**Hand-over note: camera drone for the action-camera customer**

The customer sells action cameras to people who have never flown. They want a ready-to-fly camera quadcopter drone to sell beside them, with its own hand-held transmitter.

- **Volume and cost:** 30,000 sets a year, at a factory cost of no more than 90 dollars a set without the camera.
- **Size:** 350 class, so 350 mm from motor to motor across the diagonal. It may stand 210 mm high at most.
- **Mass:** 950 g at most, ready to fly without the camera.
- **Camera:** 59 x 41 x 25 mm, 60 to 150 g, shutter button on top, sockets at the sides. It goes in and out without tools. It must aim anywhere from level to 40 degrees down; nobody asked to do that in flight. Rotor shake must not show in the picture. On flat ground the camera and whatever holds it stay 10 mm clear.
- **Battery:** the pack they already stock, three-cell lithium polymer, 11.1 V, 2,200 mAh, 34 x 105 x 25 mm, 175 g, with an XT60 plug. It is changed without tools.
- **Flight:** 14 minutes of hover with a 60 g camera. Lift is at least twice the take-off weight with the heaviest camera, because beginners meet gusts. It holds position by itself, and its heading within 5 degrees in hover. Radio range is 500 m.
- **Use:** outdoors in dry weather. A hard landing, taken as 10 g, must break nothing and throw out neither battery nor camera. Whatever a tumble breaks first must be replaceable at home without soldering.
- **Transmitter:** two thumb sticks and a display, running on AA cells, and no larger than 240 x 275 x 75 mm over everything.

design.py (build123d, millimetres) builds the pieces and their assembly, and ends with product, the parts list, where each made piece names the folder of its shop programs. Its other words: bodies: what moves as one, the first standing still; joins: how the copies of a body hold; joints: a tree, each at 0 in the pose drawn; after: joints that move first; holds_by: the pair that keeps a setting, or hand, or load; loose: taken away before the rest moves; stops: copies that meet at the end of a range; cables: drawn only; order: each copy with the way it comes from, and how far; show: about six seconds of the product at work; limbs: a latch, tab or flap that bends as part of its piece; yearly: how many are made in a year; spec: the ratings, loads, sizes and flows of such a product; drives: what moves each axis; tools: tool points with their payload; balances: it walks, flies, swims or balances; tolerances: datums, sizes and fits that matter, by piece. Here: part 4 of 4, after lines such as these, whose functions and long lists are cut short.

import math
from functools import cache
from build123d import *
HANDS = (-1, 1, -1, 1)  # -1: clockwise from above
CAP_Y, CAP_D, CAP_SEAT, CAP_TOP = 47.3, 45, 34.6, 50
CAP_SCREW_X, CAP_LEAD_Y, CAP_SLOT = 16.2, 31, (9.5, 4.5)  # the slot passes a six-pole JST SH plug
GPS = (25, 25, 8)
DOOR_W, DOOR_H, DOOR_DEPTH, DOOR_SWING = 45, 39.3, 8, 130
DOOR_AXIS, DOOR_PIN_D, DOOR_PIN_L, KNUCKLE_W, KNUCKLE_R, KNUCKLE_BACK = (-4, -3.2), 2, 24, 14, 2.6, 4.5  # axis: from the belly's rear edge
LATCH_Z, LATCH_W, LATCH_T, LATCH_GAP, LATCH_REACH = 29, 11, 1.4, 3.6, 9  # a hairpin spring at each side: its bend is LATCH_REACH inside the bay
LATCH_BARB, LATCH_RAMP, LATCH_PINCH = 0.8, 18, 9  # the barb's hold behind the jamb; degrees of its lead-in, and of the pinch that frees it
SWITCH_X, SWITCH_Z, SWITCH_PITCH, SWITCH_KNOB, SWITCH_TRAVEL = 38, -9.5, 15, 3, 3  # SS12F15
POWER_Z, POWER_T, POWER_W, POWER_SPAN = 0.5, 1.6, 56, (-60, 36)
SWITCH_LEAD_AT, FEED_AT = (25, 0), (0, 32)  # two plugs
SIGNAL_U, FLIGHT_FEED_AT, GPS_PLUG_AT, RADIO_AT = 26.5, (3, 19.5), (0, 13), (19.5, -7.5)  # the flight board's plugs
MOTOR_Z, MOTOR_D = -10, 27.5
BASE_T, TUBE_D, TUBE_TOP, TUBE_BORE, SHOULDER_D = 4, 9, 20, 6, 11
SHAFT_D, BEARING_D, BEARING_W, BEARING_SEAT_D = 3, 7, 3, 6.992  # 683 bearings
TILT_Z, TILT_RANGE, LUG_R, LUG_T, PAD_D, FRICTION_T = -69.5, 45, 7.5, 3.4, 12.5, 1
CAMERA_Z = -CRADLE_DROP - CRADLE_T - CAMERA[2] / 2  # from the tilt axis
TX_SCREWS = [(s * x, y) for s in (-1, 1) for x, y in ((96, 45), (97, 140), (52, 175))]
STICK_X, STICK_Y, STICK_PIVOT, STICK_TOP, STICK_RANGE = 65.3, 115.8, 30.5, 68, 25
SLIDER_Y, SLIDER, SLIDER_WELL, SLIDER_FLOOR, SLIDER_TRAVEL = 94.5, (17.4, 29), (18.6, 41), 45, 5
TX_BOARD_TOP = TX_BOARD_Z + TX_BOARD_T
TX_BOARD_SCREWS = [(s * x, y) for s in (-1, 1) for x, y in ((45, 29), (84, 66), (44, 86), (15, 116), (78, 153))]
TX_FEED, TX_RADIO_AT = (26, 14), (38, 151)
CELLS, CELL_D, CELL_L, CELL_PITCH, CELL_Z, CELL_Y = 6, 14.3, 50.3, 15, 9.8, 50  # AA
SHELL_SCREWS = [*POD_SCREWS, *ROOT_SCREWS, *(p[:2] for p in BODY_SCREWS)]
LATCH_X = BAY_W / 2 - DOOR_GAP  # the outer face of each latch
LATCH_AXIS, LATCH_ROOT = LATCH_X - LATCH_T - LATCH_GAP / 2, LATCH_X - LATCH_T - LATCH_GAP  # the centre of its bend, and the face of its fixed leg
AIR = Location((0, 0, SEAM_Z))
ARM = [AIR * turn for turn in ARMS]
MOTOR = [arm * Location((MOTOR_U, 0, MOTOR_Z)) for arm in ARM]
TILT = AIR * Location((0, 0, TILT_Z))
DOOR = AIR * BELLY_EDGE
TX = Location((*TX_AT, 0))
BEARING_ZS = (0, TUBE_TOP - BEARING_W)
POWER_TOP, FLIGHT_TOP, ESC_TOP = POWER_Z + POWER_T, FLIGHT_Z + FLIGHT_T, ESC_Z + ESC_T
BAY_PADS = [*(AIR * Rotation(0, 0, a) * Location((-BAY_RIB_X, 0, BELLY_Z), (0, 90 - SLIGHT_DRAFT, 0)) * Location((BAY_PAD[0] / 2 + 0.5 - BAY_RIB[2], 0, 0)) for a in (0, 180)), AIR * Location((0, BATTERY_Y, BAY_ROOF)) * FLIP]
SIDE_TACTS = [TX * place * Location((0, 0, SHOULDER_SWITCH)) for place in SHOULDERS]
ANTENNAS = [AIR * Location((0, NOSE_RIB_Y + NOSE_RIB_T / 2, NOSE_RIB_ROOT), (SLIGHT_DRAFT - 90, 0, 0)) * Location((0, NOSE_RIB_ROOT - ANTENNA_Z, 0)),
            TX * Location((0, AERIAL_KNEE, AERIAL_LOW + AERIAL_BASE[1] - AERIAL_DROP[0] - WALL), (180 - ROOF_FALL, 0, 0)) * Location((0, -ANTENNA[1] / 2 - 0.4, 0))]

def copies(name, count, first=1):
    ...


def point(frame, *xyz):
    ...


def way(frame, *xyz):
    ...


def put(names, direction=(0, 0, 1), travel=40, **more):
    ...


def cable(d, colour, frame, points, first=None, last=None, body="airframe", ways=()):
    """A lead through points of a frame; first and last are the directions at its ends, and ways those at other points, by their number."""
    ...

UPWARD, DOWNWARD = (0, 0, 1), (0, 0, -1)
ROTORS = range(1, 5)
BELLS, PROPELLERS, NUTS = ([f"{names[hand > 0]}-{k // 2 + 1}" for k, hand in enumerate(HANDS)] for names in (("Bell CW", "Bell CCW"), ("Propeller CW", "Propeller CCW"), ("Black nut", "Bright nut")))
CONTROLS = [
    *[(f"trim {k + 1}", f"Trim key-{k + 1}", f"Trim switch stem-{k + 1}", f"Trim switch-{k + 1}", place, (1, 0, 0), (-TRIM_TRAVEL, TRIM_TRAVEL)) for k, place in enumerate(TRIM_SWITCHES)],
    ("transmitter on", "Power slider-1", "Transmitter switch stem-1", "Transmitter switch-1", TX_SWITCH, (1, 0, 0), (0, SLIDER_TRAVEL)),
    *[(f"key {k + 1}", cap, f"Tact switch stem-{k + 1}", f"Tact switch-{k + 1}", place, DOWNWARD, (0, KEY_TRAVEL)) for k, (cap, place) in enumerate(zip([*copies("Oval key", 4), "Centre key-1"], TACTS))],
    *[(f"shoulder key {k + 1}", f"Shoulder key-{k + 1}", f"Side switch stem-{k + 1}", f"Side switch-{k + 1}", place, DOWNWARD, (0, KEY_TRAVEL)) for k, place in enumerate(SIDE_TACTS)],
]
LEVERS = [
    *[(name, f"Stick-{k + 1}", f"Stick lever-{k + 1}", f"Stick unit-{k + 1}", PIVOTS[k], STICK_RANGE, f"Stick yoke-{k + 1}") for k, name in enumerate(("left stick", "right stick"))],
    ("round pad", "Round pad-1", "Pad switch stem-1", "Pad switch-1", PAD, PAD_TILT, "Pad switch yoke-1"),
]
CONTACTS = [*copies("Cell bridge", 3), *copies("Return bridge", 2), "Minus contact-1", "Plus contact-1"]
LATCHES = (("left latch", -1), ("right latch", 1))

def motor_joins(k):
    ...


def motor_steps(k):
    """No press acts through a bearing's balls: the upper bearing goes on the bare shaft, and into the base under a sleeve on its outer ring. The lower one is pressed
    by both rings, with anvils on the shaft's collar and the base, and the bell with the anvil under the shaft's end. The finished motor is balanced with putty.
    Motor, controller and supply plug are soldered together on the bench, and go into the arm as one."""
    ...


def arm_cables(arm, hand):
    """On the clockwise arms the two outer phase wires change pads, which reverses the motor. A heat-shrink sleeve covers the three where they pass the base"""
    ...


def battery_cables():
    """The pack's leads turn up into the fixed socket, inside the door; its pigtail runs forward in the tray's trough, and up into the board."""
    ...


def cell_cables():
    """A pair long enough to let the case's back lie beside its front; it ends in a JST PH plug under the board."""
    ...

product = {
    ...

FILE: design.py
    "joins": [
        *(join for k in ROTORS for join in motor_joins(k)),
        ["Spine window-1", "Upper shell-1", "glue"], ["Satellite receiver-1", "Upper shell-1", "glue"], *([name, "Upper shell-1", "glue"] for name in copies("Chevron lens", 4)),
        ["Battery plug-1", "Battery socket-1", "press"], *([f"Arm plug-{k}", f"Arm socket-{k}", "press"] for k in ROTORS),  # sprung contacts hold each pair, which is parted by hand
        *([name, "Power board-1", "solder"] for name in copies("Arm socket", 4)),
        *([name, "Lower shell-1", "glue"] for name in ("Front pad-1", *copies("Bay pad", 2))), ["Bay pad-3", "Battery tray-1", "glue"],
        *([name, "Battery door-1", "glue"] for name in copies("Door pad", 2)), *([name, "Camera cradle-1", "glue"] for name in copies("Camera pad", 2)),
        ["Barometer foam-1", "Flight board-1", "glue"],  # by its rim only, so that air reaches the sensor
        ["Hinge pin-1", "Lower shell-1", "press"],
        *([f"Foot-{k}", f"Leg-{k}", "snap"] for k in ROTORS), ["Action camera-1", "Camera cradle-1", "snap"],
        *([name, plate, "snap"] for name in copies("Damper", 4) for plate in ("Mount plate-1", "Hanger-1")),
        ["Antenna-1", "Lower shell-1", "glue"], ["Antenna-2", "Aerial-1", "glue"],
        ["Fascia-1", "Transmitter front-1", "glue"], ["Indicator lens-1", "Transmitter front-1", "glue"], ["Display-1", "Transmitter board-1", "solder"],
        *([switch, "Transmitter board-1", "solder"] for _, _, _, switch, *_ in CONTROLS + LEVERS), *([cap, stem, "press"] for _, cap, stem, *_ in CONTROLS + LEVERS),
        *([name, "Transmitter back-1", "snap"] for name in CONTACTS), ["Slider retainer-1", "Power slider-1", "clamp"],
    ],
    "joints": [
        *({"name": f"rotor {k}", "type": "hinge", "on": "airframe", "moves": f"rotor {k}", "at": point(MOTOR[k - 1], 0, 0, TUBE_TOP / 2), "axis": [0, 0, HANDS[k - 1]]} for k in ROTORS),
        {"name": "camera tilt", "type": "hinge", "on": "airframe", "moves": "camera", "at": point(TILT, 0, 0, 0), "axis": [1, 0, 0], "range": [0, TILT_RANGE], "holds_by": ["Friction washer-1", "Camera cradle-1"]},
        {"name": "door", "type": "hinge", "on": "airframe", "moves": "door", "at": point(DOOR, 0, *DOOR_AXIS), "axis": [-1, 0, 0], "range": [0, DOOR_SWING], "after": {name: LATCH_PINCH for name, _ in LATCHES}, "holds_by": ["Battery door-1", "Lower shell-1"]},
        {"name": "aircraft on", "type": "slide", "on": "airframe", "moves": "aircraft on", "at": point(AIR, SWITCH_X, 0, SWITCH_Z), "axis": [0, 1, 0], "range": [0, SWITCH_TRAVEL], "holds_by": ["Power switch slider-1", "Power switch-1"]},
        # The transmitter is a separate unit, joined to the aircraft by radio alone
        {"name": "pick up transmitter", "type": "slide", "on": "airframe", "moves": "transmitter", "at": point(TX, 0, STICK_Y, 0), "axis": [0, 0, 1], "range": [0, 100], "loose": True},
        # Only the power slider stays where it is set; springs inside the bought units return the keys, trims, sticks and pad
        *({"name": name, "type": "slide", "on": "transmitter", "moves": name, "at": point(place, 0, 0, 2), "axis": way(place, *axis), "range": list(span), "holds_by": [stem, switch]} for name, _, stem, switch, place, axis, span in CONTROLS),
        *({"name": f"{name} {word}", "type": "hinge", "on": on, "moves": moves, "at": point(pivot, 0, 0, 0), "axis": axis, "range": [-tilt, tilt], "holds_by": pair}
          for name, _, stem, unit, pivot, tilt, yoke in LEVERS
          for word, on, moves, axis, pair in (("forward", "transmitter", f"{name} yoke", [-1, 0, 0], [yoke, unit]), ("sideways", f"{name} yoke", name, [0, 1, 0], [stem, yoke]))),
    ],
    "limbs": [{"name": name, "of": "Battery door-1", "box": [[min(s * LATCH_AXIS, s * DOOR_W), -LATCH_REACH, LATCH_Z - LATCH_W / 2 - 0.3], [max(s * LATCH_AXIS, s * DOOR_W), DOOR_DEPTH + 1, LATCH_Z + LATCH_W / 2 + 0.3]],
               "at": point(DOOR, s * (LATCH_X - LATCH_T / 2), -LATCH_REACH, LATCH_Z), "axis": way(DOOR, 0, 0, s), "range": [0, LATCH_PINCH]} for name, s in LATCHES],
    "stops": [
        *({"joint": "camera tilt", "at": angle, "between": ["Camera cradle-1", "Hanger-1"]} for angle in (0, TILT_RANGE)),
        *({"joint": "door", "at": angle, "between": ["Battery door-1", "Lower shell-1"]} for angle in (0, DOOR_SWING)),
        *({"joint": f"{name} {word}", "at": s * STICK_RANGE, "between": [f"Stick-{k}", f"Stick bezel-{k}"]} for k, name in ((1, "left stick"), (2, "right stick")) for word in ("forward", "sideways") for s in (-1, 1)),
    ],
    # Rated is full throttle on this propeller, about 8 A; peak is the motor's 12 A, for a minute and in the propeller's wash.
    "drives": [{"joint": f"rotor {k}", "by": [f"Stator core-{k}", f"Rotor magnets-{k}"], "rated": 0.08, "peak": 0.11, "speed": 9000 * 6} for k in ROTORS],
    "tools": [{"on": "Camera cradle-1", "at": point(TILT, 0, 0, CAMERA_Z), "payload_kg": 0.15}],
    "balances": True,
    "tolerances": {"Motor base": {"general": "ISO 2768-mK", "datums": [[MOTOR_D / 2 - 1, 0, 0], [0, 0, BEARING_W / 2]], "features": [{"at": [0, 0, z + BEARING_W / 2], "size": "JS6"} for z in BEARING_ZS]}},
    # Supply: battery 11.1 V, 9 A in hover, 33 A at full throttle and 48 A at most -> XT60 pair -> 14 AWG pigtail -> main switch of two P-channel transistors on the power board.
    #   11.1 V, 8 A an arm and 12 A at most: 15 A fuse -> XT30 pair -> 18 AWG pair -> speed controller -> three phase wires -> stator (sensorless, no brake). A controller cuts a motor that stalls.
    #   5 V, 0.15 A: 0.5 A fuse -> regulator on the power board -> feed lead -> flight board (3.3 V for processor, motion sensor, barometer, radio) -> satellite receiver.
    #   Throttle pulses: flight board -> signal lead -> level shifter on each speed controller, which also switches 11.1 V to the lamp under its arm, through a JST SH plug.
    #   The pack has no circuit of its own: flight board and controllers watch its voltage, flash the lamps and land; it is charged outside, through its balance plug.
    #   Stop: the power switch -> switch lead -> gates of the main switch, 0.4 mA. Off, it cuts drives, lamps and regulator from the pack, and nothing draws current.
    #   Transmitter: six AA cells, 9 V, 0.08 A -> JST PH plug -> 0.5 A fuse -> diode -> slide switch -> 3.3 V for processor, radio and its amplifier, sticks, keys and display.
    "cables": [
        *(lead for arm, hand in zip(ARM, HANDS) for lead in arm_cables(arm, hand)),
        *battery_cables(),
        cable(1.4, "red", AIR, [(SWITCH_X, 0, SWITCH_Z + 6), (SWITCH_X, 0, 9), ((SWITCH_X + SWITCH_LEAD_AT[0]) / 2, 0, 15.5), (*SWITCH_LEAD_AT, 9), (*SWITCH_LEAD_AT, POWER_TOP)], UPWARD, DOWNWARD, ways={1: UPWARD, 3: DOWNWARD}),
        cable(1.6, "red", AIR, [(*FEED_AT, POWER_TOP), (*FEED_AT, 17), (1.5, 25.8, 23.4), (*FLIGHT_FEED_AT, 17), (*FLIGHT_FEED_AT, FLIGHT_TOP)], UPWARD, DOWNWARD, ways={1: UPWARD, 3: DOWNWARD}),
        # The receiver's lead lies in a loop in the tail, so that it is plugged in while the upper shell is held beside the lower
        cable(1.4, "white", AIR, [(*GPS_PLUG_AT, FLIGHT_TOP), (-6, 15, 22), (-17, 27, 21), (-23, 45, 15), (-12, 62, 11), (8, 60, 12), (13, 46, 17), (3.5, 34, 24), (0, CAP_LEAD_Y, CAP_SEAT - 1), (0, CAP_Y - GPS[1] / 2 + 2, CAP_SEAT + 5.5)],
              UPWARD, (0, 1, 0), ways={8: UPWARD}),
        cable(1, "grey", AIR, [(*RADIO_AT, FLIGHT_TOP), (12, -17, 20), (3, -32, 19), (0, POWER_SPAN[0], 8), ANTENNAS[0].position - AIR.position + Vector(0, 0.9, 0)], (-0.5, -0.7, 1)),
        *cell_cables(),
        # The aerial's lead is long enough to be plugged in before the board goes into the case
        cable(1, "grey", TX, [(*TX_RADIO_AT, TX_BOARD_TOP), (50, 148, 29), (64, 153, 29), (62, 164, 29), (40, 168, 30), (-20, 163, 32), (-29, 169, 33), (-20, 175, 35), (-4, 179, 36), (0, 188, 37), ANTENNAS[1].position - TX.position - Vector(0, 0, 0.9)],
              (1, -0.3, 0.8), body="transmitter"),
    ],
    "order": [
        {"put": ["Lower shell-1"]},
        {"put": ["Antenna-1"], "path": [[0, 12, 0], [0, 0, 40]]}, {"put": ["Front pad-1"], "path": [[0, 6, 0], [0, 0, 60]]},
        *({"put": [f"Bay pad-{k}"], "path": [way(BAY_PADS[k - 1], 0, 0, 6), [0, 0, 60]]} for k in (1, 2)), put(copies("Lamp lens", 4)), put(copies("Light board", 4)), put(copies("Light board screw", 8)),
        *(step for k in ROTORS for step in motor_steps(k)), put(copies("Motor screw", 16), DOWNWARD), put(copies("Controller screw", 8)),
        put(["Power switch-1", "Power switch slider-1"]), put(copies("Switch screw", 2)),
        {"group": "power board", "steps": [{"put": ["Power board-1"]}, put(copies("Arm socket", 4), travel=10)]},
        {"group": "tray", "steps": [{"put": ["Battery tray-1"]}, put("Bay pad-3", DOWNWARD, 10), put("Battery socket-1"), put(copies("Socket screw", 2), (0, 1, 0)), put("@power board"), put(copies("Power board screw", 4))]},
        put("@tray"), put(copies("Tray screw", 4)), *({"put": [f"Arm plug-{k}"], "path": [way(ARM[k - 1], 8, 0, 0), [0, 0, 30]]} for k in ROTORS),
        put(copies("Soft washer", 4)), put("Flight board-1"), put(copies("Flight board screw", 4)), put("Barometer foam-1"),
        {"group": "top", "steps": [{"put": ["Upper shell-1"]}, put("Spine window-1"), put(copies("Chevron lens", 4), DOWNWARD), put("Satellite receiver-1"), put("Cap-1"), put(copies("Cap screw", 2), DOWNWARD)]},
        put("@top", travel=60), put(copies("Shell screw", len(SHELL_SCREWS)), DOWNWARD, 60),
        {"group": "door", "steps": [{"put": ["Battery door-1"]}, put(copies("Door pad", 2), (0, -1, 0), 10)]},
        # The owner fits the pack, whose two plugs hang on its leads, through the open door
        put("Battery-1", (0, 1, 0), 140), put("Balance plug-1", (0, 1, 0)), put("Battery plug-1", (0, 1, 0)), put("@door", (0, 1, 0)), put("Hinge pin-1", (1, 0, 0)),
        put(copies("Leg", 4), DOWNWARD), put(copies("Leg screw", 8), DOWNWARD), put(copies("Foot", 4), DOWNWARD, 20),
        {"group": "mount", "steps": [{"put": ["Mount plate-1"]}, put(copies("Damper", 4), DOWNWARD, 20), put("Hanger-1", DOWNWARD, 20), put("Tilt nut-1", (-1, 0, 0), 15),
                                     put("Friction washer-1", (1, 0, 0), 15), put("Camera cradle-1", DOWNWARD, 20), put("Thumb screw-1", (1, 0, 0), 25), {"put": copies("Camera pad", 2), "path": [[0, 0, 5], [0, 40, 0]]}]},
        put("@mount", DOWNWARD), put(copies("Mount screw", 4), DOWNWARD), put("Action camera-1", (0, 1, 0)),
        put(PROPELLERS), put(copies("Wave washer", 4)), put(NUTS),
        {"group": "transmitter board", "steps": [{"put": ["Transmitter board-1"]}, put("Display-1"), *(put([switch, stem]) for _, _, stem, switch, *_ in CONTROLS),
                                                 *(put([unit, yoke, stem]) for _, _, stem, unit, *_, yoke in LEVERS),
                                                 put([*copies("Stick", 2), *copies("Trim key", 4), *copies("Oval key", 4), "Centre key-1", "Round pad-1"]),
                                                 *(put(f"Shoulder key-{k + 1}", way(place, 0, 0, 1), 15) for k, place in enumerate(SIDE_TACTS))]},
        {"group": "transmitter back", "steps": [{"put": ["Transmitter back-1"]}, put(CONTACTS, DOWNWARD)]},
        {"group": "aerial", "steps": [{"put": ["Aerial-1"]}, {"put": ["Antenna-2"], "path": [[0, 0, -3], [0, -20, 0]]}]},
        {"group": "transmitter", "steps": [
            {"put": ["Transmitter front-1"]}, put("Fascia-1"), put("Indicator lens-1", DOWNWARD), {"put": ["@aerial"], "path": [[0, 11, 0], [0, 0, 7], [0, 50, 0]]}, put(copies("Aerial screw", 2), DOWNWARD),
            put(copies("Stick bezel", 2)), put(copies("Bezel screw", 8)),
            put("Power slider-1"), put("Slider retainer-1", DOWNWARD), put("@transmitter board", DOWNWARD, 60), put(copies("Transmitter board screw", len(TX_BOARD_SCREWS)), DOWNWARD),
            put("@transmitter back", DOWNWARD), put(copies("Case screw", len(TX_SCREWS)), DOWNWARD), put(copies("Cell", CELLS), DOWNWARD), put("Cell cover-1", DOWNWARD), put(copies("Cover screw", 2), DOWNWARD)]},
        put("@transmitter", travel=80),
    ],
    "show": [
        {"move": {"aircraft on": SWITCH_TRAVEL, "transmitter on": SLIDER_TRAVEL}, "seconds": 0.5},
        {"light": True, "seconds": 0.3},
        {"move": {"left stick forward": STICK_RANGE, **{f"rotor {k}": 720 for k in ROTORS}}, "seconds": 1.5},
        {"move": {"left stick forward": 0, "right stick sideways": STICK_RANGE, "camera tilt": TILT_RANGE, **{f"rotor {k}": 2520 for k in ROTORS}}, "seconds": 2, "steady": True},
        {"move": {"right stick sideways": 0, "camera tilt": 0, **{f"rotor {k}": 3600 for k in ROTORS}}, "seconds": 1.7},
    ],
    "spec": {"grams": 750 + 60 + 480, "size": [None, None, 190], "volts": 11.1, "watts": 100, "run_hours": 0.24, "use": "outdoor", "rpm": 9000},
}
